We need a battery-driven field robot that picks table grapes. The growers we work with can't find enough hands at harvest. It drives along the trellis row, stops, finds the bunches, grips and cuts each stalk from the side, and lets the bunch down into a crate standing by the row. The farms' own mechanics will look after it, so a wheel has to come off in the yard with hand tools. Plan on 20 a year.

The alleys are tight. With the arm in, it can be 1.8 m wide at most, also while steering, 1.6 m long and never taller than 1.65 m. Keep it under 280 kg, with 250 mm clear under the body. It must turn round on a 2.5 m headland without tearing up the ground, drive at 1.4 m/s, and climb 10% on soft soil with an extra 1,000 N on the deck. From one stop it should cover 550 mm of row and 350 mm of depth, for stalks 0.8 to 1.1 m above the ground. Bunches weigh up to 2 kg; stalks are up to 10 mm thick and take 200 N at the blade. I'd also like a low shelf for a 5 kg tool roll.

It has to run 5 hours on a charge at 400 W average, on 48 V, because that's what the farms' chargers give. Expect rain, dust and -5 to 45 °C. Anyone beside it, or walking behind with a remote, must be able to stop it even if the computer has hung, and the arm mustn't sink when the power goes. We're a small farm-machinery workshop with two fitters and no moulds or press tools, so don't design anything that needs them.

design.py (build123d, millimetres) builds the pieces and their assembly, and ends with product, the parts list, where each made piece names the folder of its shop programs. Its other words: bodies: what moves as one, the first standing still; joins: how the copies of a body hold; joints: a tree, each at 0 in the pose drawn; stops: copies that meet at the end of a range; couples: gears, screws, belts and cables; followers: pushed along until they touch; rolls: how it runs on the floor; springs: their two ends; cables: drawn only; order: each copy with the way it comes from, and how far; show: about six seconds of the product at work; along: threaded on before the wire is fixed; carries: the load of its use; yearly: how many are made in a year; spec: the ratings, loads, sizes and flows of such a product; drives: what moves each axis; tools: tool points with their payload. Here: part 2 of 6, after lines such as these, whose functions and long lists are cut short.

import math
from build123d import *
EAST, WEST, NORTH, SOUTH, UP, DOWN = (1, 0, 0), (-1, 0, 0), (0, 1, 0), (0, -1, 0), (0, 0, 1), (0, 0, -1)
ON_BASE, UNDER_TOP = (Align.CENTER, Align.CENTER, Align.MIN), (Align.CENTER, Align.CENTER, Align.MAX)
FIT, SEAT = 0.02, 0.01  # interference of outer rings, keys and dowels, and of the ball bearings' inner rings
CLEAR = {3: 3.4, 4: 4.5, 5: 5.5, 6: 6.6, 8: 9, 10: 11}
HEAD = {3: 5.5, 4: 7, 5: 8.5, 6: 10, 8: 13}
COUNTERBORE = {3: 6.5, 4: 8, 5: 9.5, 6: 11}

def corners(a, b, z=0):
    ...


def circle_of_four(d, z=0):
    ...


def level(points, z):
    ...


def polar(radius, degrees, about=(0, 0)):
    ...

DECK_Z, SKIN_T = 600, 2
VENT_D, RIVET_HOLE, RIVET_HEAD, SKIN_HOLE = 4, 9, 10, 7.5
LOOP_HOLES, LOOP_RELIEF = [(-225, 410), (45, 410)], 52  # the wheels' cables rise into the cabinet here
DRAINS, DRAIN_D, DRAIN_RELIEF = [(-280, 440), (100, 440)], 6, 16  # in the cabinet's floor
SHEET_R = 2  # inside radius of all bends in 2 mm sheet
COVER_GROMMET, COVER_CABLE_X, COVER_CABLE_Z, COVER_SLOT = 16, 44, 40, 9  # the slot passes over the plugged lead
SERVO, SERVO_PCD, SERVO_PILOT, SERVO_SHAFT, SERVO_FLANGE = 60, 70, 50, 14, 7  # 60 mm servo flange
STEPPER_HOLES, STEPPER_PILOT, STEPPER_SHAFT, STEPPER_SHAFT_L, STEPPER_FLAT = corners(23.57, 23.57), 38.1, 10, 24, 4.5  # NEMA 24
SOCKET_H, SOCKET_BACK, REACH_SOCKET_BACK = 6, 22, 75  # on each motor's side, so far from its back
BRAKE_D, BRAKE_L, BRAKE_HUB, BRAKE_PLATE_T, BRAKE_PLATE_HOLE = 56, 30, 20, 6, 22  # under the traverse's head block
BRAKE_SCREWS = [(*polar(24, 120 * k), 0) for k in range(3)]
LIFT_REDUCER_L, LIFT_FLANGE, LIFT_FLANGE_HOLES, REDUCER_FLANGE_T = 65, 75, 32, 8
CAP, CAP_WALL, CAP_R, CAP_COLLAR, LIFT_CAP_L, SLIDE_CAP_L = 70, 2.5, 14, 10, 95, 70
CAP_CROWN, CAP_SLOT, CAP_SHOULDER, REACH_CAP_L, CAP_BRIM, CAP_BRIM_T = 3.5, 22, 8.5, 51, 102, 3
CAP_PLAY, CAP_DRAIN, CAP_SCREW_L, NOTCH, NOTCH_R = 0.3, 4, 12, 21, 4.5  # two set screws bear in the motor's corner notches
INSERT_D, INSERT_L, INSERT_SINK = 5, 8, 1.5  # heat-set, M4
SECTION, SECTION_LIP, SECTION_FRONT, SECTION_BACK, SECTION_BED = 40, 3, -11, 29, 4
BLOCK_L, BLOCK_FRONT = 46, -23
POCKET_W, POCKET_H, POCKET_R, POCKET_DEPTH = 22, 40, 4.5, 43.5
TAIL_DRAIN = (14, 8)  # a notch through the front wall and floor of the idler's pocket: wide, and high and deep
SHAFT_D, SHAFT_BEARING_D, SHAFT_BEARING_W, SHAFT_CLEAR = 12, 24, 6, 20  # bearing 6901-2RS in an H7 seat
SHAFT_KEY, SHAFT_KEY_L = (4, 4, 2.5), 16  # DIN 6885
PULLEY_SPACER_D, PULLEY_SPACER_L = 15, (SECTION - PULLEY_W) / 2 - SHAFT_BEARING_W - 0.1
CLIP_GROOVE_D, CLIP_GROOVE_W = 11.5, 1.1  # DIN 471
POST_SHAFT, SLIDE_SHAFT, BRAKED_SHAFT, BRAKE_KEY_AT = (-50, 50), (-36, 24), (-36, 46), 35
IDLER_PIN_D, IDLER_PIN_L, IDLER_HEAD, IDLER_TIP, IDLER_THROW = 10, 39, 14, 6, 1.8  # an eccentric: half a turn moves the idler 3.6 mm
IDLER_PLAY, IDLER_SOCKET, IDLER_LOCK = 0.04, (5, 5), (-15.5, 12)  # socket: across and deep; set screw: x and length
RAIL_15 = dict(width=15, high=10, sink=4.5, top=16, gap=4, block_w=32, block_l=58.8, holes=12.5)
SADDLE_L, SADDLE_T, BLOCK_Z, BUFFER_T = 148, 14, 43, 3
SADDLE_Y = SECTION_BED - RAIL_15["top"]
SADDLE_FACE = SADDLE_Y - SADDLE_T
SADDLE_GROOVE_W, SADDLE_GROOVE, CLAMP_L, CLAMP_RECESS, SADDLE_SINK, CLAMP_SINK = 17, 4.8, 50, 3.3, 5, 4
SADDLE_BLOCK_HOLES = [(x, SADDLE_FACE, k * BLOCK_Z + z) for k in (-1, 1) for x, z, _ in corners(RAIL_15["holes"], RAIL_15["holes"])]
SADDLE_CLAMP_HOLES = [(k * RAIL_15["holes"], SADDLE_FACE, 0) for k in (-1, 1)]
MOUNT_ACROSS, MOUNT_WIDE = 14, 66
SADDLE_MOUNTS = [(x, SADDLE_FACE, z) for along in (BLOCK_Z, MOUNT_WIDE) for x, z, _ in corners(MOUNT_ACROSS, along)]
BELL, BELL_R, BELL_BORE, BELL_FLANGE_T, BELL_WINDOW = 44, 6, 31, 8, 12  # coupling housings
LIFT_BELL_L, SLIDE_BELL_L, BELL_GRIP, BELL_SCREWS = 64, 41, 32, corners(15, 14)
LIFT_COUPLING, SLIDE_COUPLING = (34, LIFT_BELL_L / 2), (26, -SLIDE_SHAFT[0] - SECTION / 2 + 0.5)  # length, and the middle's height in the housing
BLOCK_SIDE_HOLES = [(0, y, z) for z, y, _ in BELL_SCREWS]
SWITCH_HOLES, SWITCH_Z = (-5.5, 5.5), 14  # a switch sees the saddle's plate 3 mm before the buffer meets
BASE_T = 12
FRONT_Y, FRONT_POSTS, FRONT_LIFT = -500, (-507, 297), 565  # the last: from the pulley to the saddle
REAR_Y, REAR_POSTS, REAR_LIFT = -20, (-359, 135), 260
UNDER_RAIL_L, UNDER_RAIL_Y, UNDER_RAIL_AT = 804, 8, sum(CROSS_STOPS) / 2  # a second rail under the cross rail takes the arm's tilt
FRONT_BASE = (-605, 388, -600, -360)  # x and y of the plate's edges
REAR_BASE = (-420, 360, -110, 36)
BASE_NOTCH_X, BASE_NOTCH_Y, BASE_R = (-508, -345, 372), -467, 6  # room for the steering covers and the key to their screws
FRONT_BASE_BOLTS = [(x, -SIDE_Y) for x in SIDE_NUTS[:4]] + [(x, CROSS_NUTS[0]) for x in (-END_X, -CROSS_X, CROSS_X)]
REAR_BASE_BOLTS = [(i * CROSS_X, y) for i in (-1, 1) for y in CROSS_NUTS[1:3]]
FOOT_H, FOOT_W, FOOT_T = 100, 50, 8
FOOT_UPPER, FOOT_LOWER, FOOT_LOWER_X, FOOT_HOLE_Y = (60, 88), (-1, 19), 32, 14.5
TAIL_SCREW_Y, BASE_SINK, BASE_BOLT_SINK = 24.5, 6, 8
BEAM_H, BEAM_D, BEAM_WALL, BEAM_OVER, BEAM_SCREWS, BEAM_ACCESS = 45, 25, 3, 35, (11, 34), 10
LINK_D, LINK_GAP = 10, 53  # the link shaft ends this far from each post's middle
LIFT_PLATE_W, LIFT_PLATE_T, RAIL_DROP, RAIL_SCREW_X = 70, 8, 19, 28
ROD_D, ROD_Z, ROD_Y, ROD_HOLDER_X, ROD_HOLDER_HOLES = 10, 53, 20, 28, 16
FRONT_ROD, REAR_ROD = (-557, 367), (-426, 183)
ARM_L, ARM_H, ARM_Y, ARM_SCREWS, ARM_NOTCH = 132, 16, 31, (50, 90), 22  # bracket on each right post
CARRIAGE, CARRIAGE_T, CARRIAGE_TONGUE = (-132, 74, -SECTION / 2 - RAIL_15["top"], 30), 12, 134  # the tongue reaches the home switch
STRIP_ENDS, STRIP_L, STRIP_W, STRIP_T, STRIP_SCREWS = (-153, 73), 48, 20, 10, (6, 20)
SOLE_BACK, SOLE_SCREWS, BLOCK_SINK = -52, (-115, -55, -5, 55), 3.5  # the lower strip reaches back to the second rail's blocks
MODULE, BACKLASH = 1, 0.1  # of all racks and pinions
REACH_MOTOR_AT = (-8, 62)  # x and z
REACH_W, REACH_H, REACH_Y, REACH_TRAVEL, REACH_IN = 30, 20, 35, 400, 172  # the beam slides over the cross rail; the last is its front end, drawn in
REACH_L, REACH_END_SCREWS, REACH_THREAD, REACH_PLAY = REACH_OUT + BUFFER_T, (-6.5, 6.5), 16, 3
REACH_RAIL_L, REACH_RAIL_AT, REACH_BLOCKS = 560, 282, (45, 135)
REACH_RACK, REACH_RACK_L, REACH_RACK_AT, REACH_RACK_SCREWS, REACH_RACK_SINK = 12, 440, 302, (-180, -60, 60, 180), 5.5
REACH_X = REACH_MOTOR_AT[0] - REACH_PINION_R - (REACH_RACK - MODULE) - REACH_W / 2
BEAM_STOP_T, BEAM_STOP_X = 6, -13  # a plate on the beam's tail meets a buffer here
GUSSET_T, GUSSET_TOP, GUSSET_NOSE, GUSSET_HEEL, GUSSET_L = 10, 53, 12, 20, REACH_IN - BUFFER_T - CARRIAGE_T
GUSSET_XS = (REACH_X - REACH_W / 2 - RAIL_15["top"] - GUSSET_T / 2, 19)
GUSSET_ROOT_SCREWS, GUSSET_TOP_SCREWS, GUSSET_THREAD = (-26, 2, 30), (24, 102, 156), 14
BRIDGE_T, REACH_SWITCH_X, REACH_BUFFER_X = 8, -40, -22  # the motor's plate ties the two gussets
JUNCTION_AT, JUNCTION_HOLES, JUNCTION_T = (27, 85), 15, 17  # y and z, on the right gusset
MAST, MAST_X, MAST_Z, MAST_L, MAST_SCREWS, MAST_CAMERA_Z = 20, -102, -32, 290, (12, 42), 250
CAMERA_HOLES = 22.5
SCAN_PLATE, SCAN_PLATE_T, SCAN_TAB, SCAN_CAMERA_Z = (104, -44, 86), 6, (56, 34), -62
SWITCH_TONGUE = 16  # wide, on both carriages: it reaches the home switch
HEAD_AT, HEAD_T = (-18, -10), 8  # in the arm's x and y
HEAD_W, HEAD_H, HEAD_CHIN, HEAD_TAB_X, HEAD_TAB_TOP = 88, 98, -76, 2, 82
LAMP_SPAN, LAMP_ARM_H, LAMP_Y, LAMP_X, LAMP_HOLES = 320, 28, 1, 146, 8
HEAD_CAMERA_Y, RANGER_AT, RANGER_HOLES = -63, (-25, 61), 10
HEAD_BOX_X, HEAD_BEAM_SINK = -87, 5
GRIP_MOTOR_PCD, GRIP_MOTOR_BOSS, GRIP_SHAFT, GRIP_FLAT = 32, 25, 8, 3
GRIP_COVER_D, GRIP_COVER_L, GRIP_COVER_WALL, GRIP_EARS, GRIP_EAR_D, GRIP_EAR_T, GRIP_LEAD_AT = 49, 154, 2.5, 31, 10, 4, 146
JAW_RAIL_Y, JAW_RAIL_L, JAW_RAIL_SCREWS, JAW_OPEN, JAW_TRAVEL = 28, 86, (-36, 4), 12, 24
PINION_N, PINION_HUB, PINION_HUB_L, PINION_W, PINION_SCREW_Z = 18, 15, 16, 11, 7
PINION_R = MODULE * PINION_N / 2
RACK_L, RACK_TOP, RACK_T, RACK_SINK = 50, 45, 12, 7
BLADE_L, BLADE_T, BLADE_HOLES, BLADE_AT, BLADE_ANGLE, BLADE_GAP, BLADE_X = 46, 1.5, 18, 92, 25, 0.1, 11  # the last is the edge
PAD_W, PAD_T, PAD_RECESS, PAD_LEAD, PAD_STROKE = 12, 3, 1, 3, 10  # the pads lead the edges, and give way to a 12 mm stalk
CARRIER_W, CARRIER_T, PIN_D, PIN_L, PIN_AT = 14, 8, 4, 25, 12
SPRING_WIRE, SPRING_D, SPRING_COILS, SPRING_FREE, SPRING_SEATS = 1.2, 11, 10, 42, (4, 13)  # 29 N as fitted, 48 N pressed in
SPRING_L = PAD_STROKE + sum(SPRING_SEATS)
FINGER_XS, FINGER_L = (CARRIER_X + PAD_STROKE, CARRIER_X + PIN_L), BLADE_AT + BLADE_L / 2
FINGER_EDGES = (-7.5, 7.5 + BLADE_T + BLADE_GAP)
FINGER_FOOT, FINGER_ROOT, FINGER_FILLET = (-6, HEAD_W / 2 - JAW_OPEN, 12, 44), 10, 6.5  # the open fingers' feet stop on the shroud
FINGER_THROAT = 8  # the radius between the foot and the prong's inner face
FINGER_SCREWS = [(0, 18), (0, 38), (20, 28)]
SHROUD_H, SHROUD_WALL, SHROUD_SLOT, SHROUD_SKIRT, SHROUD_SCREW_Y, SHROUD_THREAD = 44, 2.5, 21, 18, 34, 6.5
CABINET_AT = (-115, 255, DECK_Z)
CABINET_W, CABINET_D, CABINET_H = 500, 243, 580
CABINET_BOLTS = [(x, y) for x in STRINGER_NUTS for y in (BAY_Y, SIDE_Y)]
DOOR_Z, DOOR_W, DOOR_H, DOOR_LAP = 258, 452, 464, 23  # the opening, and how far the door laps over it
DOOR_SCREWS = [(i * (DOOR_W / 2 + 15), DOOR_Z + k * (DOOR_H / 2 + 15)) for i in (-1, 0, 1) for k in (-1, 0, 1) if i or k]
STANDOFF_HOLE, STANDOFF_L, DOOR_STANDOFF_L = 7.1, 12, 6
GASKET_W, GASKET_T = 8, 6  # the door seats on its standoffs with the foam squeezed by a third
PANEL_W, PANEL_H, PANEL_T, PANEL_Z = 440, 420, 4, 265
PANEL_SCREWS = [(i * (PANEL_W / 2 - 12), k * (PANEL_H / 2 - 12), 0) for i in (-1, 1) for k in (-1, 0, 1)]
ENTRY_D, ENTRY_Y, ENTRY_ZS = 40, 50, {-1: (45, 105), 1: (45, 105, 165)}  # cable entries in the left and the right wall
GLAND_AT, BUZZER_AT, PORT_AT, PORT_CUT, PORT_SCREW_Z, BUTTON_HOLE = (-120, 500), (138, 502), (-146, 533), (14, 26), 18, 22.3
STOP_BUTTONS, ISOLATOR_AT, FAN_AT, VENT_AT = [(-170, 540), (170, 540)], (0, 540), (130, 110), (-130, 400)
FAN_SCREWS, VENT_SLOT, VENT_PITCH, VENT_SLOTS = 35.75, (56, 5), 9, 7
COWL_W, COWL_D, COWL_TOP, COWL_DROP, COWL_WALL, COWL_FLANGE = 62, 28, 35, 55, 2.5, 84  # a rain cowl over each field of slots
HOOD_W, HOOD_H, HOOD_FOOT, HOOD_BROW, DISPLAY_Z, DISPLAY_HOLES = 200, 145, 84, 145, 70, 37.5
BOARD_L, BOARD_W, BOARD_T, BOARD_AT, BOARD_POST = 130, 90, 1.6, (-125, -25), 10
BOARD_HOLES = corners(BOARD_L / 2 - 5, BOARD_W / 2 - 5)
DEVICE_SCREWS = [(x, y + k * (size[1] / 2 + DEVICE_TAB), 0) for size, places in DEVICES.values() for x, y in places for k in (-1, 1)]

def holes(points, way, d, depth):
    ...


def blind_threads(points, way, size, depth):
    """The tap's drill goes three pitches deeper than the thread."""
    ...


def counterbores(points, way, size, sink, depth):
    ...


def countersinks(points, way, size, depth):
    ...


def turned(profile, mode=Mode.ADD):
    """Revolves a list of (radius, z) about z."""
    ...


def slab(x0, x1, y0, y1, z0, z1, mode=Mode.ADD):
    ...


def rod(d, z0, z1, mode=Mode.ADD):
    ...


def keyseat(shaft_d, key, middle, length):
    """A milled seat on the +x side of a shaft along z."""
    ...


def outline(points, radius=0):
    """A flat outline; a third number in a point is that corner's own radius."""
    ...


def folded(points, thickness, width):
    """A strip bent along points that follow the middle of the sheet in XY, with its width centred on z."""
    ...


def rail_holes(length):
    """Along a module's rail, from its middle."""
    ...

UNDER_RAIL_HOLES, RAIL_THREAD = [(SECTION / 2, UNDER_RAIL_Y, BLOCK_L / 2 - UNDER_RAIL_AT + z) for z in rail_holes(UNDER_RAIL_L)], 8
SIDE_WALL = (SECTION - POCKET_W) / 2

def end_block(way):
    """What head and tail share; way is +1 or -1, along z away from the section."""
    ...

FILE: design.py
def make_head_block():
    with BuildPart() as block:
        end_block(1)
        holes([(-SECTION / 2, 0, 0)], EAST, SHAFT_CLEAR, SECTION)
        for k in (-1, 1):
            holes([(k * SECTION / 2, 0, 0)], (-k, 0, 0), SHAFT_BEARING_D, SHAFT_BEARING_W)
            holes([(k * SECTION / 2, y, z) for _, y, z in BLOCK_SIDE_HOLES], (-k, 0, 0), 4, SIDE_WALL + 1)
        chamfer(block.edges().filter_by(GeomType.CIRCLE).filter_by(lambda e: abs(e.radius - SHAFT_BEARING_D / 2) < 0.1 and abs(e.arc_center.X) > SECTION / 2 - 1), 0.4)
    return block.part


IDLER_AXIS, IDLER_LOCK_AT = (-SECTION / 2, -IDLER_THROW, 0), (IDLER_LOCK[0], BLOCK_FRONT, 0)
IDLER_LOCK_WALL = -BLOCK_FRONT - IDLER_THROW - IDLER_HEAD / 2


def tail_drain():
    wide, deep = TAIL_DRAIN
    with BuildSketch(Plane.XY.offset(-BLOCK_L / 2)) as notch:
        with Locations((0, BLOCK_FRONT)):
            RectangleRounded(wide, 2 * deep, 3.5)
    return notch.sketch


def make_tail_block():
    with BuildPart() as block:
        end_block(-1)
        extrude(tail_drain(), TAIL_DRAIN[1], mode=Mode.SUBTRACT)
        holes([IDLER_AXIS], EAST, IDLER_TIP, SECTION)
        holes([IDLER_AXIS], EAST, IDLER_HEAD, SIDE_WALL)
        holes([IDLER_LOCK_AT], NORTH, 5, IDLER_LOCK_WALL + 2)
        blind_threads([(0, TAIL_SCREW_Y, -BLOCK_L / 2)], UP, 5, 12)
    return block.part


def make_idler_pin():
    """Head and tip turn in the tail block; the idler's seat between them lies off their axis, toward +y."""
    head, tip, end, seat = (IDLER_HEAD - IDLER_PLAY) / 2, (IDLER_TIP - IDLER_PLAY) / 2, IDLER_PIN_L / 2, POCKET_W / 2
    across, deep = IDLER_SOCKET
    with BuildPart() as pin:
        turned([(0, -end), (head - 0.5, -end), (head, 0.5 - end), (head, -seat), (tip, -seat), (tip, end - 0.5), (tip - 0.5, end), (0, end)])
        with Locations((0, IDLER_THROW, -0.1)):
            Cylinder(IDLER_PIN_D / 2, POCKET_W - 0.2)
        with BuildSketch(Plane.XY.offset(-end)):
            RegularPolygon(across / 2, 6, major_radius=False)
        extrude(amount=deep, mode=Mode.SUBTRACT)
        holes([(0, 0, -end)], UP, across, deep + 1)
    return pin.part


def make_pulley_spacer():
    with BuildPart() as spacer:
        rod(PULLEY_SPACER_D, 0, PULLEY_SPACER_L)
        rod(SHAFT_D + 0.2, 0, PULLEY_SPACER_L, Mode.SUBTRACT)
    return spacer.part


def pulley_shaft(ends, keys=(0,)):
    r, (low, high) = (SHAFT_D + SEAT) / 2, ends
    with BuildPart() as shaft:
        turned([(0, low), (r - 0.5, low), (r, low + 0.5), (r, high - 0.5), (r - 0.5, high), (0, high)])
        for k in (-1, 1):
            near, far = k * SECTION / 2, k * (SECTION / 2 + CLIP_GROOVE_W)
            turned([(CLIP_GROOVE_D / 2, near), (SHAFT_D, near), (SHAFT_D, far), (CLIP_GROOVE_D / 2, far)], Mode.SUBTRACT)
        for middle in keys:
            keyseat(SHAFT_D, SHAFT_KEY, middle, SHAFT_KEY_L)
    return shaft.part


def make_post_shaft():
    return pulley_shaft(POST_SHAFT)


def make_slide_shaft():
    return pulley_shaft(SLIDE_SHAFT)


def make_braked_shaft():
    return pulley_shaft(BRAKED_SHAFT, (0, BRAKE_KEY_AT))


def make_brake_plate():
    with BuildPart() as plate:
        rod(BRAKE_D, 0, BRAKE_PLATE_T)
        rod(BRAKE_PLATE_HOLE, 0, BRAKE_PLATE_T, Mode.SUBTRACT)
        countersinks(level(BELL_SCREWS, BRAKE_PLATE_T), DOWN, 4, BRAKE_PLATE_T)
        holes(BRAKE_SCREWS, UP, 3, BRAKE_PLATE_T)
    return plate.part


def make_saddle():
    with BuildPart() as saddle:
        slab(-SECTION / 2, SECTION / 2, SADDLE_FACE, SADDLE_Y, -SADDLE_L / 2, SADDLE_L / 2)
        slab(-SADDLE_GROOVE_W / 2, SADDLE_GROOVE_W / 2, SADDLE_Y - SADDLE_GROOVE, SADDLE_Y, -SADDLE_L / 2, SADDLE_L / 2, Mode.SUBTRACT)
        slab(-SECTION / 2, SECTION / 2, SADDLE_Y - CLAMP_RECESS, SADDLE_Y, -CLAMP_L / 2 - 0.2, CLAMP_L / 2 + 0.2, Mode.SUBTRACT)
        counterbores(SADDLE_BLOCK_HOLES, NORTH, 3, SADDLE_SINK, SADDLE_T)
        counterbores(SADDLE_CLAMP_HOLES, NORTH, 3, CLAMP_SINK, SADDLE_T)
        holes(SADDLE_MOUNTS, NORTH, 5, SADDLE_T)
    return saddle.part


def rounded_square(side, radius):
    with BuildSketch() as square:
        RectangleRounded(side, side, radius)
    return square.sketch


def bell_window(coupling):
    """On the -y wall, as long as the coupling, so that a key reaches the clamp screws of both hubs."""
    length, middle = coupling
    with BuildSketch(Plane.XZ.offset(BELL / 2)) as window:
        with Locations((0, middle)):
            RectangleRounded(BELL_WINDOW, length, 3.5)
    return window.sketch


def coupling_housing(length, flange, pilot, pilot_depth, threads, size, coupling):
    """Stands on the head block at z = 0; the drive sits on its flange."""
    with BuildPart() as bell:
        extrude(rounded_square(BELL, BELL_R), length)
        extrude(Pos(0, 0, length) * rounded_square(flange, 4), -BELL_FLANGE_T)
        rod(BELL_BORE, 0, length, Mode.SUBTRACT)
        rod(pilot, length - pilot_depth, length, Mode.SUBTRACT)
        counterbores(level(BELL_SCREWS, length), DOWN, 4, length - BELL_GRIP, length)
        holes(level(threads, length), DOWN, size, BELL_FLANGE_T)
        extrude(bell_window(coupling), -BELL / 4, mode=Mode.SUBTRACT)
    return bell.part


LIFT_BELL = (LIFT_BELL_L, LIFT_FLANGE, SERVO_PILOT + 0.05, 3.5, corners(LIFT_FLANGE_HOLES, LIFT_FLANGE_HOLES), 5, LIFT_COUPLING)
SLIDE_BELL = (SLIDE_BELL_L, SERVO, STEPPER_PILOT + 0.05, 2, STEPPER_HOLES, 4, SLIDE_COUPLING)


def make_lift_coupling_housing():
    return coupling_housing(*LIFT_BELL)


def make_slide_coupling_housing():
    return coupling_housing(*SLIDE_BELL)


def motor_section(play=0):
    """A 60 mm motor's body: the corners are cut away for the screws."""
    with BuildSketch() as body:
        Rectangle(SERVO + 2 * play, SERVO + 2 * play)
        with Locations(*[p[:2] for p in corners(SERVO / 2, SERVO / 2)]):
            RectangleRounded(NOTCH - 2 * play, NOTCH - 2 * play, NOTCH_R - play, mode=Mode.SUBTRACT)
    return body.sketch


CAP_CORNER = (CAP / 2 - CAP_R) * math.sqrt(2) + CAP_R  # along the diagonal
NOTCH_ROOT = ((SERVO - NOTCH) / 2 + NOTCH_R) * math.sqrt(2) - NOTCH_R
CAP_SCREWS = [((*polar(CAP_CORNER, degrees), CAP_COLLAR / 2), (*polar(-1, degrees), 0)) for degrees in (135, 225)]


def rain_cap(length, brim=False):
    """Slides over a motor from z = 0. A slot on +x passes the motor's socket, unless that lies under a brim; water leaves by a small hole opposite."""
    with BuildPart() as cap:
        extrude(rounded_square(CAP, CAP_R), length)
        fillet(cap.edges().group_by(Axis.Z)[-1], 8)
        extrude(Pos(0, 0, CAP_COLLAR) * rounded_square(CAP - 2 * CAP_WALL, CAP_R - CAP_WALL), length - CAP_COLLAR - CAP_SHOULDER, mode=Mode.SUBTRACT)
        if brim:
            rod(CAP_BRIM, -CAP_BRIM_T, 0)
        else:
            with BuildSketch(Plane.YZ):
                SlotCenterToCenter(2 * (length - CAP_CROWN - SOCKET_BACK), CAP_SLOT, rotation=90)
            extrude(amount=CAP, mode=Mode.SUBTRACT)
            holes([(-CAP / 2, 0, length - CAP_SHOULDER - CAP_DRAIN)], EAST, CAP_DRAIN, CAP_WALL + 1)
        extrude(motor_section(CAP_PLAY), length - CAP_CROWN, both=True, mode=Mode.SUBTRACT)
        for point, way in CAP_SCREWS:
            holes([point], way, CLEAR[4], CAP_CORNER - NOTCH_ROOT + 1)
            holes([point], way, INSERT_D, INSERT_SINK + INSERT_L)
    return cap.part


def make_lift_cap():
    return rain_cap(LIFT_CAP_L)


def make_slide_cap():
    return rain_cap(SLIDE_CAP_L)


def make_reach_cap():
    return rain_cap(REACH_CAP_L, brim=True)


# ======== Gantries

def foot_screws(posts, y):
    return [(x + SECTION / 2 + FOOT_LOWER_X, y + dy, BASE_T) for x in posts for dy in FOOT_LOWER]


def tail_screws(posts, y):
    return [(x, y + TAIL_SCREW_Y, 0) for x in posts]


def base_plate(flat, bolts, posts, y):
    with BuildPart() as plate:
        extrude(flat, BASE_T)
        holes(level(bolts, BASE_T), DOWN, SKIN_HOLE, BASE_T)
        holes(level(bolts, BASE_T), DOWN, COUNTERBORE[6], BASE_BOLT_SINK)
        holes(foot_screws(posts, y), DOWN, 6, BASE_T)
        counterbores(tail_screws(posts, y), UP, 5, BASE_SINK, BASE_T)
    return plate.part


def front_base_outline():
    x0, x1, y0, y1 = FRONT_BASE
    a, b, c = BASE_NOTCH_X
    return outline([(x0, y0), (x1, y0), (x1, BASE_NOTCH_Y), (c, BASE_NOTCH_Y), (c, y1), (b, y1), (b, BASE_NOTCH_Y), (a, BASE_NOTCH_Y), (a, y1), (x0, y1)], BASE_R)


def rear_base_outline():
    x0, x1, y0, y1 = REAR_BASE
    return outline([(x0, y0), (x1, y0), (x1, y1), (x0, y1)], BASE_R)


def make_front_base():
    return base_plate(front_base_outline(), FRONT_BASE_BOLTS, FRONT_POSTS, FRONT_Y)


def make_rear_base():
    return base_plate(rear_base_outline(), REAR_BASE_BOLTS, REAR_POSTS, REAR_Y)


def make_post_foot():
    """Angle 100 x 50 x 8, its heel on the y axis."""
    with BuildPart() as foot:
        slab(0, FOOT_T, SECTION_FRONT, SECTION_BACK, 0, FOOT_H)
        slab(0, FOOT_W, SECTION_FRONT, SECTION_BACK, 0, FOOT_T)
        holes([(0, FOOT_HOLE_Y, z) for z in FOOT_UPPER], EAST, CLEAR[5], FOOT_T)
        holes([(FOOT_LOWER_X, y, 0) for y in FOOT_LOWER], UP, CLEAR[6], FOOT_T)
    return foot.part


def beam_holes(span):
    return [(x, 0, -z) for x in (0, span) for z in BEAM_SCREWS]


def top_beam(span):
    """From the left post's middle; its top front edge is the x axis."""
    with BuildPart() as beam:
        slab(-SECTION / 2, span + SECTION / 2 + BEAM_OVER, 0, BEAM_D, -BEAM_H, 0)
        slab(-SECTION / 2, span + SECTION / 2 + BEAM_OVER, BEAM_WALL, BEAM_D - BEAM_WALL, BEAM_WALL - BEAM_H, -BEAM_WALL, Mode.SUBTRACT)
        holes(beam_holes(span), NORTH, CLEAR[5], BEAM_WALL)
        holes([(x, BEAM_D, z) for x, _, z in beam_holes(span)], SOUTH, BEAM_ACCESS, BEAM_WALL)
    return beam.part


FRONT_SPAN, REAR_SPAN = FRONT_POSTS[1] - FRONT_POSTS[0], REAR_POSTS[1] - REAR_POSTS[0]


def make_front_beam():
    return top_beam(FRONT_SPAN)


def make_rear_beam():
    return top_beam(REAR_SPAN)


def round_bar(d, length):
    with BuildPart() as bar:
        rod(d, 0, length)
    return bar.part


def make_front_link_shaft():
    return round_bar(LINK_D, FRONT_SPAN - 2 * LINK_GAP)


def make_rear_link_shaft():
    return round_bar(LINK_D, REAR_SPAN - 2 * LINK_GAP)


def make_front_cable_rod():
    return round_bar(ROD_D, FRONT_ROD[1] - FRONT_ROD[0])


def make_rear_cable_rod():
    return round_bar(ROD_D, REAR_ROD[1] - REAR_ROD[0])


LIFT_PLATE_MOUNTS = corners(MOUNT_ACROSS, MOUNT_WIDE, LIFT_PLATE_T)
LIFT_PLATE_RAIL_HOLES = [(k * RAIL_SCREW_X, -RAIL_DROP, LIFT_PLATE_T) for k in (-1, 1)]
LIFT_PLATE_HOLDER_HOLES = [(x, ROD_Z + y, LIFT_PLATE_T) for x, y, _ in corners(ROD_HOLDER_X, ROD_HOLDER_HOLES)]


def make_lift_plate():
    with BuildPart() as plate:
        with BuildSketch():
            RectangleRounded(LIFT_PLATE_W, SADDLE_L, 4)
        extrude(amount=LIFT_PLATE_T)
        countersinks(LIFT_PLATE_MOUNTS, DOWN, 5, LIFT_PLATE_T)
        holes(LIFT_PLATE_RAIL_HOLES, DOWN, CLEAR[5], LIFT_PLATE_T)
        holes(LIFT_PLATE_HOLDER_HOLES, DOWN, 4, LIFT_PLATE_T)
    return plate.part


ARM_BLOCK_HOLES = [y for _, y, z in BLOCK_SIDE_HOLES if z > 0]


def make_top_arm():
    """Bent strip: its short leg lies on the head block at x = 0, its long leg runs out along x."""
    with BuildPart() as arm:
        folded([(SKIN_T / 2, -SECTION / 2), (SKIN_T / 2, ARM_Y - SKIN_T / 2), (ARM_L, ARM_Y - SKIN_T / 2)], SKIN_T, ARM_H)
        holes([(0, 0, -BELL_SCREWS[-1][0])], EAST, ARM_NOTCH, SKIN_T)  # clears the shaft's circlip
        holes([(0, y, 0) for y in ARM_BLOCK_HOLES], EAST, CLEAR[4], SKIN_T)
        holes([(x, ARM_Y, 0) for x in ARM_SCREWS], SOUTH, CLEAR[4], SKIN_T)
    return arm.part


# ======== Carriages

CARRIAGE_MOUNTS = corners(MOUNT_WIDE, MOUNT_ACROSS, CARRIAGE_T)
CARRIAGE_MAST_HOLES = [(MAST_X, MAST_Z + z, CARRIAGE_T) for z in MAST_SCREWS]
CARRIAGE_GUSSET_HOLES = [(x, y, 0) for x in GUSSET_XS for y in GUSSET_ROOT_SCREWS]
CARRIAGE_STRIP_HOLES = [(end - k * (STRIP_L - x), CARRIAGE[3], CARRIAGE_T / 2) for end, k in zip(STRIP_ENDS, (-1, 1)) for x in STRIP_SCREWS]
CARRIAGE_SOLE_HOLES = [(x, CARRIAGE[2], CARRIAGE_T / 2) for x in SOLE_SCREWS]
BRIDGE_XS = (GUSSET_XS[0] - GUSSET_T / 2, GUSSET_XS[1] + GUSSET_T / 2)


def carriage_outline(stock=0):
    """Two ears rise behind the gussets; the reach beam passes between them with its rail and its rack."""
    (x0, x1, low, high), (left, right), tongue = CARRIAGE, BRIDGE_XS, SWITCH_TONGUE / 2
    a, b = REACH_X - REACH_W / 2 - RAIL_15["high"] - REACH_PLAY, REACH_X + REACH_W / 2 + REACH_RACK + REACH_PLAY
    floor = REACH_Y - REACH_H / 2 - REACH_PLAY
    return outline([(x0, low - stock), (x1, low - stock), (x1, -tongue, 4), (CARRIAGE_TONGUE, -tongue, 4), (CARRIAGE_TONGUE, tongue, 4), (x1, tongue, 4), (x1, high),
                    (right, high, 1), (right, GUSSET_TOP, 2), (b, GUSSET_TOP, 2), (b, floor, 2), (a, floor, 2), (a, GUSSET_TOP, 2), (left, GUSSET_TOP, 2), (left, high, 1), (x0, high)])


def make_carriage_plate():
    with BuildPart() as plate:
        extrude(carriage_outline(), CARRIAGE_T)
        holes(CARRIAGE_MOUNTS, DOWN, CLEAR[5], CARRIAGE_T)
        holes(CARRIAGE_MAST_HOLES, DOWN, 5, CARRIAGE_T)
        countersinks(CARRIAGE_GUSSET_HOLES, UP, 5, CARRIAGE_T)
        blind_threads(CARRIAGE_STRIP_HOLES, SOUTH, 4, 8)
        blind_threads(CARRIAGE_SOLE_HOLES, NORTH, 5, 12)
    return plate.part


def make_carriage_strip():
    """From its inner end along x; its front edge is on the x axis."""
    with BuildPart() as strip:
        slab(0, STRIP_L, 0, STRIP_W, -STRIP_T / 2, STRIP_T / 2)
        holes([(x, CARRIAGE_T / 2, STRIP_T / 2) for x in STRIP_SCREWS], DOWN, CLEAR[4], STRIP_T)
    return strip.part


def block_holes(x, y, z):
    return [(x + a, y + b, z) for a, b, _ in corners(RAIL_15["holes"], RAIL_15["holes"])]


SOLE_BLOCK_HOLES = [p for k in (-1, 1) for p in block_holes(k * BLOCK_Z, SADDLE_FACE - UNDER_RAIL_Y, STRIP_T)]
SOLE_HOLES = [(x, CARRIAGE_T / 2, STRIP_T) for x in SOLE_SCREWS]


def sole_outline():
    (left, right), front, step = STRIP_ENDS, CARRIAGE_T, CARRIAGE_T - STRIP_W
    return outline([(left, front), (left, step), (-right - 30, step), (-right, SOLE_BACK), (right, SOLE_BACK), (right, front)], 2)


def make_carriage_sole():
    """The lower strip: y runs forward, z down."""
    with BuildPart() as sole:
        extrude(sole_outline(), STRIP_T)
        holes(SOLE_HOLES, DOWN, CLEAR[5], STRIP_T)
        counterbores(SOLE_BLOCK_HOLES, DOWN, 3, BLOCK_SINK, STRIP_T)
    return sole.part


GUSSET_BLOCK_HOLES = [p for z in REACH_BLOCKS for p in block_holes(z - CARRIAGE_T, REACH_Y, GUSSET_T)]
GUSSET_BOX_HOLES = [(JUNCTION_AT[1] - CARRIAGE_T, JUNCTION_AT[0] + k * JUNCTION_HOLES, GUSSET_T) for k in (-1, 1)]
GUSSET_ROOT_HOLES = [(0, y, GUSSET_T / 2) for y in GUSSET_ROOT_SCREWS]
GUSSET_TOP_HOLES = [(z - CARRIAGE_T, GUSSET_TOP, GUSSET_T / 2) for z in GUSSET_TOP_SCREWS]


def gusset_outline(stock=0):
    low, top = CARRIAGE[2] + 1, GUSSET_TOP + stock
    return outline([(-stock, low), (GUSSET_HEEL, low, 8), (GUSSET_L - GUSSET_HEEL, GUSSET_NOSE, 8), (GUSSET_L, GUSSET_NOSE, 4), (GUSSET_L, top), (-stock, top)])


def make_reach_gusset():
    """x runs forward from the carriage plate. The left one carries the beam's rail blocks, the right one the junction box."""
    with BuildPart() as gusset:
        extrude(gusset_outline(), GUSSET_T)
        counterbores(GUSSET_BLOCK_HOLES, DOWN, 3, BLOCK_SINK, GUSSET_T)
        holes(GUSSET_BOX_HOLES, DOWN, 5, GUSSET_T)
        blind_threads(GUSSET_ROOT_HOLES, EAST, 5, GUSSET_THREAD)
        blind_threads(GUSSET_TOP_HOLES, SOUTH, 5, GUSSET_THREAD)
    return gusset.part


BRIDGE_FRONT = CARRIAGE_T + GUSSET_L
BRIDGE_HOLES = [(x, z, 0) for x in GUSSET_XS for z in GUSSET_TOP_SCREWS]
BRIDGE_MOTOR_HOLES = [(REACH_MOTOR_AT[0] + x, REACH_MOTOR_AT[1] + y, 0) for x, y, _ in STEPPER_HOLES]
BRIDGE_SWITCH_HOLES = [(REACH_SWITCH_X + x, BRIDGE_FRONT - 10, 0) for x in SWITCH_HOLES]


def bridge_outline():
    left, right = BRIDGE_XS
    return outline([(left, CARRIAGE_T + 0.5), (right, CARRIAGE_T + 0.5), (right, BRIDGE_FRONT), (left, BRIDGE_FRONT)], 3)


def make_reach_motor_plate():
    """y runs forward, z down from the motor's flange."""
    with BuildPart() as plate:
        extrude(bridge_outline(), BRIDGE_T)
        holes([(*REACH_MOTOR_AT, 0)], UP, STEPPER_PILOT + 0.05, BRIDGE_T)
        chamfer(plate.edges().filter_by(GeomType.CIRCLE).group_by(Axis.Z)[0].sort_by(SortBy.RADIUS)[-1], 0.4)
        holes(BRIDGE_HOLES, UP, CLEAR[5], BRIDGE_T)
        holes(BRIDGE_MOTOR_HOLES, UP, 4, BRIDGE_T)
        holes(BRIDGE_SWITCH_HOLES, UP, 3, BRIDGE_T)
    return plate.part


REACH_RACK_Y = (REACH_H - REACH_RACK) / 2
REACH_RAIL_HOLES = [(-REACH_W / 2, 0, z - REACH_RAIL_AT) for z in rail_holes(REACH_RAIL_L)]
REACH_RACK_HOLES = [(-REACH_W / 2, REACH_RACK_Y, z - REACH_RACK_AT) for z in REACH_RACK_SCREWS]
REACH_END_HOLES = [(x, 0, 0) for x in REACH_END_SCREWS]


def make_reach_beam():
    """From its front end back: the rail lies on its -x side and the rack on the other."""
    with BuildPart() as beam:
        Box(REACH_W, REACH_H, REACH_L, align=UNDER_TOP)
        blind_threads(REACH_RAIL_HOLES, EAST, 3, RAIL_THREAD)
        counterbores(REACH_RACK_HOLES, EAST, 4, REACH_RACK_SINK, REACH_W)
        blind_threads(REACH_END_HOLES, DOWN, 5, REACH_THREAD)
        blind_threads(level(REACH_END_HOLES, -REACH_L), UP, 5, REACH_THREAD)
    return beam.part


def make_beam_stop():
    far, h = BEAM_STOP_X + 5 - REACH_X, REACH_H / 2
    with BuildPart() as stop:
        extrude(outline([(-REACH_W / 2, -h), (far, -h), (far, h), (-REACH_W / 2, h)], 2), BEAM_STOP_T)
        holes(REACH_END_HOLES, UP, CLEAR[5], BEAM_STOP_T)
    return stop.part


def make_camera_mast():
    with BuildPart() as mast:
        Box(MAST, MAST, MAST_L, align=ON_BASE)
        holes([(0, -MAST / 2, z) for z in MAST_SCREWS], NORTH, CLEAR[5], MAST)
        holes([(0, -MAST / 2, MAST_CAMERA_Z + k * CAMERA_HOLES) for k in (-1, 1)], NORTH, CLEAR[3], MAST)
    return mast.part


SCAN_MOUNTS = corners(BLOCK_Z, MOUNT_ACROSS, SCAN_PLATE_T)
SCAN_CAMERA_SCREWS = [(k * CAMERA_HOLES, SCAN_CAMERA_Z, 0) for k in (-1, 1)]


def make_scanner_plate():
    (wide, low, high), (tab, drop) = SCAN_PLATE, SCAN_TAB
    half = [(tab / 2, low - drop), (tab / 2, low), (wide / 2, low), (wide / 2, high)]
    tongue = [(wide / 2, -SWITCH_TONGUE / 2), (SADDLE_L / 2, -SWITCH_TONGUE / 2), (SADDLE_L / 2, SWITCH_TONGUE / 2), (wide / 2, SWITCH_TONGUE / 2)]
    with BuildPart() as plate:
        extrude(outline(half[:3] + tongue + half[3:] + [(-x, y) for x, y in half[::-1]], 4), SCAN_PLATE_T)
        holes(SCAN_MOUNTS, DOWN, CLEAR[5], SCAN_PLATE_T)
        holes(SCAN_CAMERA_SCREWS, UP, CLEAR[3], SCAN_PLATE_T)
    return plate.part


# ======== Head

HEAD_BEAM_HOLES = [(REACH_X - HEAD_AT[0] + x, REACH_Y - HEAD_AT[1], 0) for x in REACH_END_SCREWS]
HEAD_RAIL_HOLES = [(k * x, k * JAW_RAIL_Y, 0) for k in (-1, 1) for x in JAW_RAIL_SCREWS]
HEAD_COVER_HOLES = [(k * GRIP_EARS, 0, 0) for k in (-1, 1)]
HEAD_SHROUD_HOLES = {i: [(i * HEAD_W / 2, k * SHROUD_SCREW_Y, -HEAD_T / 2) for k in (-1, 1)] for i in (-1, 1)}  # in the left and the right edge
HEAD_CAMERA_SCREWS = [(k * CAMERA_HOLES, HEAD_CAMERA_Y, 0) for k in (-1, 1)]
HEAD_RANGER_SCREWS = [(RANGER_AT[0] + k * RANGER_HOLES, RANGER_AT[1], 0) for k in (-1, 1)]
HEAD_BOX_SCREWS = [(HEAD_BOX_X + k * JUNCTION_HOLES, LAMP_Y, 0) for k in (-1, 1)]
HEAD_LAMP_SCREWS = [(i * LAMP_X + k * LAMP_HOLES, LAMP_Y, 0) for i in (-1, 1) for k in (-1, 1)]


def head_outline():
    w, far, low, high = HEAD_W / 2, LAMP_SPAN / 2, LAMP_Y - LAMP_ARM_H / 2, LAMP_Y + LAMP_ARM_H / 2
    return outline([(-w, HEAD_CHIN), (w, HEAD_CHIN), (w, low), (far, low), (far, high), (w, high), (w, HEAD_H / 2), (HEAD_TAB_X, HEAD_H / 2),
                    (HEAD_TAB_X, HEAD_TAB_TOP), (-w, HEAD_TAB_TOP), (-w, high), (-far, high), (-far, low), (-w, low)], 2)


def make_head_plate():
    with BuildPart() as plate:
        extrude(head_outline(), -HEAD_T)
        rod(GRIP_MOTOR_BOSS + 0.1, -HEAD_T, 0, Mode.SUBTRACT)
        holes(circle_of_four(GRIP_MOTOR_PCD), DOWN, CLEAR[4], HEAD_T)
        holes(HEAD_RAIL_HOLES + HEAD_COVER_HOLES, DOWN, 3, HEAD_T)
        holes(HEAD_CAMERA_SCREWS + HEAD_RANGER_SCREWS + HEAD_LAMP_SCREWS, DOWN, CLEAR[3], HEAD_T)
        counterbores(HEAD_BEAM_HOLES, DOWN, 5, HEAD_BEAM_SINK, HEAD_T)
        holes(HEAD_BOX_SCREWS, DOWN, 5, HEAD_T)
        for i, points in HEAD_SHROUD_HOLES.items():
            blind_threads(points, (-i, 0, 0), 3, SHROUD_THREAD)
    return plate.part


def make_grip_cover():
    """Keeps the wet leaves off the gear motor; from its mouth along z. The lead leaves, and water drains, by a hole underneath."""
    with BuildPart() as cover:
        rod(GRIP_COVER_D, 0, GRIP_COVER_L)
        fillet(cover.edges().group_by(Axis.Z)[-1], GRIP_COVER_WALL)
        with BuildSketch():
            SlotCenterToCenter(2 * GRIP_EARS, GRIP_EAR_D)
        extrude(amount=GRIP_EAR_T)
        rod(GRIP_COVER_D - 2 * GRIP_COVER_WALL, 0, GRIP_COVER_L - GRIP_COVER_WALL, Mode.SUBTRACT)
        holes(HEAD_COVER_HOLES, UP, CLEAR[3], GRIP_EAR_T)
        holes([(0, -GRIP_COVER_D / 2, GRIP_LEAD_AT)], NORTH, 7, 2 * GRIP_COVER_WALL)
    return cover.part


def involute_wheel(teeth):
    """20 degree teeth; the first points along x."""
    pitch = MODULE * teeth / 2
    base, root, tip = pitch * math.cos(math.radians(20)), pitch - 1.25 * MODULE, pitch + MODULE
    unrolled = lambda r: math.tan(a := math.acos(base / r)) - a
    half = lambda r: (math.pi * MODULE - BACKLASH) / (4 * pitch) + unrolled(pitch) - unrolled(max(r, base))
    at = lambda r, a: polar(r, math.degrees(a))
    radii = [base + (tip - base) * (k / 4) ** 1.5 for k in range(5)]
    with BuildSketch() as wheel:
        with BuildLine():
            for a in (2 * math.pi * k / teeth for k in range(teeth)):
                for side in (-1, 1):
                    Line(at(root, a + side * half(base)), at(base, a + side * half(base)))
                    Spline(*[at(r, a + side * half(r)) for r in radii])
                RadiusArc(at(tip, a - half(tip)), at(tip, a + half(tip)), -tip)
                RadiusArc(at(root, a + half(base)), at(root, a + 2 * math.pi / teeth - half(base)), -root)
        make_face()
    return wheel.sketch


def pinion_bore():
    """For the gear motor's 8 mm shaft, whose flat carries the torque."""
    with BuildSketch() as bore:
        Circle(GRIP_SHAFT / 2 + 0.02)
        split(bisect_by=Plane.YZ.offset(GRIP_FLAT + 0.02), keep=Keep.BOTTOM)
    return bore.sketch


def make_pinion():
    with BuildPart() as pinion:
        rod(PINION_HUB, 0, PINION_HUB_L)
        extrude(Pos(0, 0, PINION_HUB_L) * involute_wheel(PINION_N), PINION_W)
        extrude(pinion_bore(), PINION_HUB_L + PINION_W, mode=Mode.SUBTRACT)
        holes([(PINION_HUB / 2, 0, PINION_SCREW_Z)], WEST, 4, PINION_HUB / 2)
    return pinion.part


RACK_BLOCK_HOLES = block_holes(0, JAW_RAIL_Y, RACK_T)
RACK_PHASE = math.pi * MODULE / 2 - JAW_OPEN  # a gap's middle, so that a tooth meets the pinion with the jaw open

def rack_gaps(length, pitch_line, phase):
    """Of a rack along x with its teeth toward -y; one gap lies at x = phase."""
    step, lean = math.pi * MODULE, math.tan(math.radians(20))
    wide, tip, root = step / 4 + BACKLASH / 4, pitch_line - MODULE, pitch_line + 1.25 * MODULE
    with BuildSketch() as gaps:
        with Locations(*[(phase + k * step, 0) for k in range(math.floor((-length / 2 - phase) / step), math.ceil((length / 2 - phase) / step) + 1)]):
            Polygon((-wide - MODULE * lean, tip), (wide + MODULE * lean, tip), (wide - 1.25 * MODULE * lean, root), (1.25 * MODULE * lean - wide, root), align=None)
    return gaps.sketch


def make_jaw_rack():
    """The pinion's axis lies at y = 0."""
    with BuildPart() as rack:
        slab(-RACK_L / 2, RACK_L / 2, PINION_R - MODULE, RACK_TOP, 0, RACK_T)
        extrude(rack_gaps(RACK_L, PINION_R, RACK_PHASE), RACK_T, mode=Mode.SUBTRACT)
        counterbores(RACK_BLOCK_HOLES, DOWN, 3, RACK_SINK, RACK_T)
        holes(level(FINGER_SCREWS, 0), UP, 4, RACK_T)
    return rack.part


FINGER_HEEL = JAW_TRAVEL - JAW_OPEN  # the shut fingers' heels meet
FINGER_PINS = [(FINGER_XS[0], 0, BLADE_AT + k * PIN_AT) for k in (-1, 1)]
FINGER_BLADE_HOLES = [(sum(FINGER_XS) / 2, FINGER_EDGES[0], BLADE_AT + k * BLADE_HOLES) for k in (-1, 1)]
PIN_HOLE, SPRING_HOLE = PIN_D + 0.1, SPRING_D + 0.5


def make_jaw_finger():
    """A foot on the rack, and a prong that runs forward. The prong's two edges lie at unlike heights, so that the blades of a pair pass each other;
    their gap is set with a feeler, in the play of the foot's screws, before the shroud's halves go on."""
    (inner, outer), (low, high), (x0, x1, y0, y1) = FINGER_XS, FINGER_EDGES, FINGER_FOOT
    with BuildPart() as finger:
        extrude(outline([(FINGER_HEEL, low), (x1, low), (x1, y1), (x0, y1), (x0, y0), (FINGER_HEEL, y0)]), FINGER_ROOT)
        slab(inner, outer, low, high, 0, FINGER_L)
        with BuildSketch(Plane.YZ.offset(inner - FINGER_THROAT)):
            add(outline([(low, 0), (y1, 0), (y1, FINGER_ROOT), (high, FINGER_ROOT, FINGER_FILLET), (high, FINGER_L), (low, FINGER_L)]))
        extrude(amount=x1 - inner + FINGER_THROAT)
        with BuildSketch(Plane.XZ):
            add(outline([(x0, FINGER_ROOT), (inner, FINGER_ROOT, FINGER_THROAT), (inner, FINGER_L), (x0, FINGER_L)]))
        extrude(amount=y1, both=True, mode=Mode.SUBTRACT)
        holes(level(FINGER_SCREWS, 0), UP, CLEAR[4], FINGER_ROOT)
        holes(FINGER_PINS, EAST, PIN_HOLE, outer - inner)
        holes([(inner, 0, BLADE_AT)], EAST, SPRING_HOLE, SPRING_SEATS[1])
        holes(FINGER_BLADE_HOLES, NORTH, 4, high - low)
    return finger.part


BLADE_EDGE, BLADE_BACK = (x - sum(FINGER_XS) / 2 for x in (BLADE_X, FINGER_XS[1]))


def make_blade():
    """Flat side on z = 0; the edge lies toward -y."""
    run = BLADE_T / math.tan(math.radians(BLADE_ANGLE))
    with BuildPart() as blade:
        with BuildSketch(Plane.YZ):
            Polygon((BLADE_EDGE, 0), (BLADE_BACK, 0), (BLADE_BACK, BLADE_T), (BLADE_EDGE + run, BLADE_T), align=None)
        extrude(amount=BLADE_L / 2, both=True)
        holes([(k * BLADE_HOLES, 0, 0) for k in (-1, 1)], UP, CLEAR[4], BLADE_T)
    return blade.part


CARRIER_PINS = [(k * PIN_AT, 0, 0) for k in (-1, 1)]


def make_pad_carrier():
    """Its back on z = 0. It slides on two shoulder screws, and the pad lies between its lips."""
    with BuildPart() as carrier:
        Box(BLADE_L, CARRIER_W, CARRIER_T, align=ON_BASE)
        slab(-BLADE_L / 2, BLADE_L / 2, -PAD_W / 2, PAD_W / 2, CARRIER_T - PAD_RECESS, CARRIER_T, Mode.SUBTRACT)
        holes([(0, 0, 0)], UP, SPRING_HOLE, SPRING_SEATS[0])
        holes(CARRIER_PINS, UP, 3, CARRIER_T)
    return carrier.part


def make_jaw_pad():
    with BuildPart() as pad:
        Box(BLADE_L, PAD_W, PAD_T, align=ON_BASE)
    return pad.part


def make_pad_spring():
    return ring(SPRING_D, SPRING_D - 2 * SPRING_WIRE, 0, SPRING_L)


def make_head_shroud():
    """The upper half; its skirts lie on the plate's edges. It draws forward and then lifts off, with the blades in place."""
    w, out, top = HEAD_W / 2, HEAD_W / 2 + SHROUD_WALL, HEAD_H / 2
    with BuildPart() as shroud:
        extrude(outline([(-out, SHROUD_SLOT / 2), (out, SHROUD_SLOT / 2), (out, top, 2), (-out, top, 2)]), SHROUD_H)
        slab(-w, w, 0, top - SHROUD_WALL, 0, SHROUD_H - SHROUD_WALL, Mode.SUBTRACT)
        for i in (-1, 1):
            slab(i * w, i * out, SHROUD_SKIRT, top - SHROUD_WALL, 0.5 - HEAD_T, 0)
            holes([(i * out, SHROUD_SCREW_Y, -HEAD_T / 2)], (-i, 0, 0), CLEAR[3], SHROUD_WALL)
    return shroud.part


# ======== Cabinet

SHELL_H = CABINET_H - 2 * SKIN_T
PORT_SCREWS = [(PORT_AT[0], PORT_AT[1] + k * PORT_SCREW_Z) for k in (-1, 1)]
CABINET_FLOOR_HOLES = [(x - CABINET_AT[0], y - CABINET_AT[1], 0) for x, y in CABINET_BOLTS]
CABINET_LOOPS = [(x - CABINET_AT[0], y - CABINET_AT[1], 0) for x, y in LOOP_HOLES]


def make_cabinet_shell():
    """Front wall and sides in one bent sheet; z = 0 is half way up."""
    w, front, back, mid = (CABINET_W - SKIN_T) / 2, SKIN_T / 2, CABINET_D - SKIN_T, CABINET_H / 2
    with BuildPart() as shell:
        folded([(-w, back), (-w, front), (w, front), (w, back)], SKIN_T, SHELL_H)
        holes([(x, 0, z - mid) for x, z in PORT_SCREWS], NORTH, CLEAR[3], SKIN_T)
        holes([(x, 0, PANEL_Z + z - mid) for x, z, _ in PANEL_SCREWS], NORTH, STANDOFF_HOLE, SKIN_T)
        for k, heights in ENTRY_ZS.items():
            holes([(k * CABINET_W / 2, ENTRY_Y, z - mid) for z in heights], (-k, 0, 0), ENTRY_D, SKIN_T)
        holes([(GLAND_AT[0], 0, GLAND_AT[1] - mid)], NORTH, COVER_GROMMET, SKIN_T)
        holes([(BUZZER_AT[0], 0, BUZZER_AT[1] - mid)], NORTH, BUTTON_HOLE, SKIN_T)
        with Locations((PORT_AT[0], 0, PORT_AT[1] - mid)):
            Box(PORT_CUT[0], 2 * SKIN_T, PORT_CUT[1], mode=Mode.SUBTRACT)
    return shell.part


def cabinet_plan():
    w = CABINET_W / 2
    return outline([(-w, 0), (w, 0), (w, CABINET_D, 0), (-w, CABINET_D, 0)], SHEET_R + SKIN_T)


def door_outline(lap):
    """So much larger all round than the opening; y up from the deck."""
    with BuildSketch() as flat:
        with Locations((0, DOOR_Z)):
            RectangleRounded(DOOR_W + 2 * lap, DOOR_H + 2 * lap, 6)
    return flat.sketch


def make_cabinet_back():
    """The frame round the door; the stop buttons and the isolator stay on it when the door is off."""
    with BuildPart() as back:
        slab(-CABINET_W / 2, CABINET_W / 2, SKIN_T, CABINET_H - SKIN_T, 0, SKIN_T)
        extrude(door_outline(0), SKIN_T, mode=Mode.SUBTRACT)
        holes(level(DOOR_SCREWS, 0), UP, STANDOFF_HOLE, SKIN_T)
        holes(level([*STOP_BUTTONS, ISOLATOR_AT], 0), UP, BUTTON_HOLE, SKIN_T)
    return back.part


def make_cabinet_floor():
    with BuildPart() as floor:
        extrude(cabinet_plan(), SKIN_T)
        holes(CABINET_FLOOR_HOLES, UP, SKIN_HOLE, SKIN_T)
        holes(CABINET_LOOPS, UP, ENTRY_D, SKIN_T)
        holes([(x - CABINET_AT[0], y - CABINET_AT[1], 0) for x, y in DRAINS], UP, DRAIN_D, SKIN_T)
    return floor.part


ROOF_CABLE = (CABINET_W / 2 - 22, CABINET_D / 2, 0)


def make_cabinet_roof():
    with BuildPart() as roof:
        extrude(cabinet_plan(), SKIN_T)
        holes([ROOF_CABLE], UP, COVER_GROMMET, SKIN_T)
    return roof.part


def make_cabinet_door():
    """Flat, y up from the deck."""
    with BuildPart() as door:
        extrude(door_outline(DOOR_LAP), SKIN_T)
        holes(level(DOOR_SCREWS, 0), UP, CLEAR[5] + 0.3, SKIN_T)
        for x, y in (FAN_AT, VENT_AT):
            with BuildSketch():
                with Locations((x, y)):
                    with GridLocations(1, VENT_PITCH, 1, VENT_SLOTS):
                        SlotOverall(*VENT_SLOT)
            extrude(amount=SKIN_T, mode=Mode.SUBTRACT)
            holes([(x + a, y + b, 0) for a, b, _ in corners(FAN_SCREWS, FAN_SCREWS)], UP, CLEAR[4], SKIN_T)
    return door.part


def make_vent_cowl():
    """Open only downward, below the lowest slot; the fan's screws hold its flange."""
    w, inner = COWL_W / 2, COWL_W / 2 - COWL_WALL
    with BuildPart() as cowl:
        slab(-w, w, -COWL_DROP, COWL_TOP, 0, COWL_D)
        fillet(cowl.edges().filter_by(Axis.X).group_by(Axis.Y)[-1].sort_by(Axis.Z)[-1], COWL_WALL)
        extrude(rounded_square(COWL_FLANGE, 5), COWL_WALL)
        slab(-inner, inner, -COWL_DROP, COWL_TOP - COWL_WALL, 0, COWL_D - COWL_WALL, Mode.SUBTRACT)
        holes(corners(FAN_SCREWS, FAN_SCREWS), UP, CLEAR[4], COWL_WALL)
    return cowl.part


PANEL_BOARD_HOLES = [(BOARD_AT[0] + x, BOARD_AT[1] + y, 0) for x, y, _ in BOARD_HOLES]


def make_mounting_panel():
    with BuildPart() as panel:
        with BuildSketch():
            RectangleRounded(PANEL_W, PANEL_H, 4)
        extrude(amount=PANEL_T)
        holes(PANEL_SCREWS, UP, CLEAR[5], PANEL_T)
        holes(DEVICE_SCREWS, UP, 4, PANEL_T)
        holes(PANEL_BOARD_HOLES, UP, 3, PANEL_T)
    return panel.part


def make_display_hood():
    """Back wall on x = 0 and two cheeks that lean out toward -x; z = 0 is half way up."""
    w, lean = (HOOD_W - SKIN_T) / 2, math.atan2(HOOD_BROW - HOOD_FOOT, HOOD_H)
    with BuildPart() as hood:
        folded([(-HOOD_BROW, -w), (-SKIN_T / 2, -w), (-SKIN_T / 2, w), (-HOOD_BROW, w)], SKIN_T, HOOD_H)
        split(bisect_by=Plane((-HOOD_FOOT, 0, -HOOD_H / 2), z_dir=(math.cos(lean), 0, math.sin(lean))))
        holes([(0, y, DISPLAY_Z + z - HOOD_H / 2) for y, z, _ in corners(DISPLAY_HOLES, DISPLAY_HOLES)], WEST, CLEAR[4], SKIN_T)  # VESA 75
    return hood.part


def make_hood_top():
    with BuildPart() as top:
        extrude(outline([(-HOOD_BROW, -HOOD_W / 2), (0, -HOOD_W / 2), (0, HOOD_W / 2), (-HOOD_BROW, HOOD_W / 2)], SHEET_R + SKIN_T), SKIN_T)
    return top.part


def make_control_board():
    with BuildPart() as board:
        Box(BOARD_L, BOARD_W, BOARD_T, align=ON_BASE)
        holes(BOARD_HOLES, UP, 3.2, BOARD_T)
    return board.part


# ======== Bought parts. Screws, keys, bearings, seals, chain, belts and rails have their standard sizes;

def socket(across, top, depth):
    with BuildSketch(Plane.XY.offset(top)) as hexagon:
        RegularPolygon(across / 2, 6, major_radius=False)
    extrude(hexagon.sketch, -depth, mode=Mode.SUBTRACT)


KEY_SIZE = {3: 2.5, 4: 3, 5: 4, 6: 5, 8: 6}
BUTTON_HEAD = {3: (5.7, 1.65, 2), 4: (7.6, 2.2, 2.5), 5: (9.5, 2.75, 3), 6: (10.5, 3.3, 4), 8: (14, 4.4, 5)}


def make_cap_screw(d, length):
    with BuildPart() as screw:
        turned([(0, -length), (0.38 * d, -length), (d / 2, 0.12 * d - length), (d / 2, 0), (HEAD[d] / 2, 0), (HEAD[d] / 2, 0.9 * d), (0.45 * HEAD[d], d), (0, d)])
        socket(KEY_SIZE[d], d, 0.55 * d)
    return screw.part


def make_button_screw(d, length):
    wide, high, key = BUTTON_HEAD[d]
    with BuildPart() as screw:
        turned([(0, -length), (0.38 * d, -length), (d / 2, 0.12 * d - length), (d / 2, 0), (wide / 2, 0), (wide / 2, 0.15 * high), (0.43 * wide, 0.5 * high), (0.65 * key, high), (0, high)])
        socket(key, high, 0.6 * high)
    return screw.part


def make_sunk_screw(d, length):
    with BuildPart() as screw:
        turned([(0, -length), (0.4 * d, -length), (d / 2, 0.1 * d - length), (d / 2, -0.62 * d), (1.12 * d, 0), (0, 0)])
        socket(BUTTON_HEAD[d][2], 0, 0.44 * d)
    return screw.part


def hexagon(across, z0, z1):
    with BuildSketch(Plane.XY.offset(z0)) as flats:
        RegularPolygon(across / 2, 6, major_radius=False)
    extrude(flats.sketch, z1 - z0)


def make_wheel_bolt():
    with BuildPart() as bolt:
        hexagon(16, 0, 6.4)
        rod(10, -30, 0)
    return bolt.part


def make_nylon_nut(d, across, high):
    with BuildPart() as nut:
        hexagon(across, 0, high - 0.3 * d)
        rod(across - 1, 0, high)
        rod(d, 0, high, Mode.SUBTRACT)
    return nut.part


PIN_THREAD = 6


def make_shoulder_screw():
    """The shoulder's end on z = 0, the thread below it."""
    with BuildPart() as screw:
        turned([(0, -PIN_THREAD), (1.2, -PIN_THREAD), (1.5, 0.3 - PIN_THREAD), (1.5, 0), (PIN_D / 2, 0), (PIN_D / 2, PIN_L), (3.5, PIN_L), (3.5, PIN_L + 3), (0, PIN_L + 3)])
        socket(2, PIN_L + 3, 2)
    return screw.part


def make_tapping_screw():
    with BuildPart() as screw:
        turned([(0, -13), (2.1, -10), (2.1, 0), (4, 0), (4, 1.5), (2.5, 3.1), (0, 3.1)])
    return screw.part


def make_set_screw(d, length):
    with BuildPart() as screw:
        turned([(0, -length), (0.38 * d, -length), (d / 2, 0.12 * d - length), (d / 2, 0), (0, 0)])
        socket(d / 2, 0, d / 2)
    return screw.part


def ring(outer, inner, z0, z1):
    with BuildPart() as part:
        rod(outer, z0, z1)
        rod(inner, z0, z1, Mode.SUBTRACT)
    return part.part


def make_rivet_nut():
    r, head = RIVET_HOLE / 2, RIVET_HEAD / 2
    with BuildPart() as nut:
        turned([(3, -14), (r, -14), (r, r - head), (head, 0), (3.6, 0), (3.6, -7), (3, -7)])
    return nut.part


SEALING_WASHER_T, LARGE_WASHER_T = 2, 1.6


def make_sealing_washer():
    return ring(16, 6, 0, SEALING_WASHER_T)


def make_insert():
    return ring(INSERT_D, 4, -INSERT_L, 0)


def make_panel_standoff():
    return ring(STANDOFF_HOLE, 5, 0, STANDOFF_L)


def make_door_standoff():
    return ring(STANDOFF_HOLE, 5, 0, DOOR_STANDOFF_L)


def make_door_gasket():
    """At its free thickness, under z = 0."""
    with BuildPart() as gasket:
        extrude(door_outline(GASKET_W + 1), -GASKET_T)
        extrude(door_outline(1), -GASKET_T, mode=Mode.SUBTRACT)
    return gasket.part


def make_board_post():
    with BuildPart() as post:
        hexagon(5.5, 0, BOARD_POST)
        rod(3, -6, 0)
        rod(3, BOARD_POST - 6, BOARD_POST, Mode.SUBTRACT)
    return post.part


def make_key(size, length):
    with BuildPart() as key:
        with BuildSketch():
            SlotOverall(length, size[0])
        extrude(amount=size[1])
        chamfer(key.faces().sort_by(Axis.Z)[0].edges() + key.faces().sort_by(Axis.Z)[-1].edges(), 0.3 if size[0] > 5 else 0.2)
    return key.part


def make_circlip():
    with BuildPart() as clip:
        rod(CLIP_GROOVE_D + 3.6, 0, 1)
        slab(-5, 5, -9, -4, 0, 1)
        rod(CLIP_GROOVE_D, 0, 1, Mode.SUBTRACT)
        slab(-1.65, 1.65, -9, 0, 0, 1, Mode.SUBTRACT)
    return clip.part


def make_grommet(hole, leads):
    """Pushed into 2 mm sheet from z = 0 down; a tapered bead holds it, and it closes round each lead."""
    r, bead = hole / 2, hole / 2 + 0.7
    with BuildPart() as grommet:
        turned([(0, 2), (r + 2, 2), (r + 3, 0), (r, 0), (r, -SKIN_T), (bead, -SKIN_T), (r - 0.5, -SKIN_T - 2.5), (0, -SKIN_T - 2.5)])
        for angle, off, d in leads:
            holes([(off * math.cos(math.radians(angle)), off * math.sin(math.radians(angle)), 2)], DOWN, d, 2 * SKIN_T + 3)
    return grommet.part
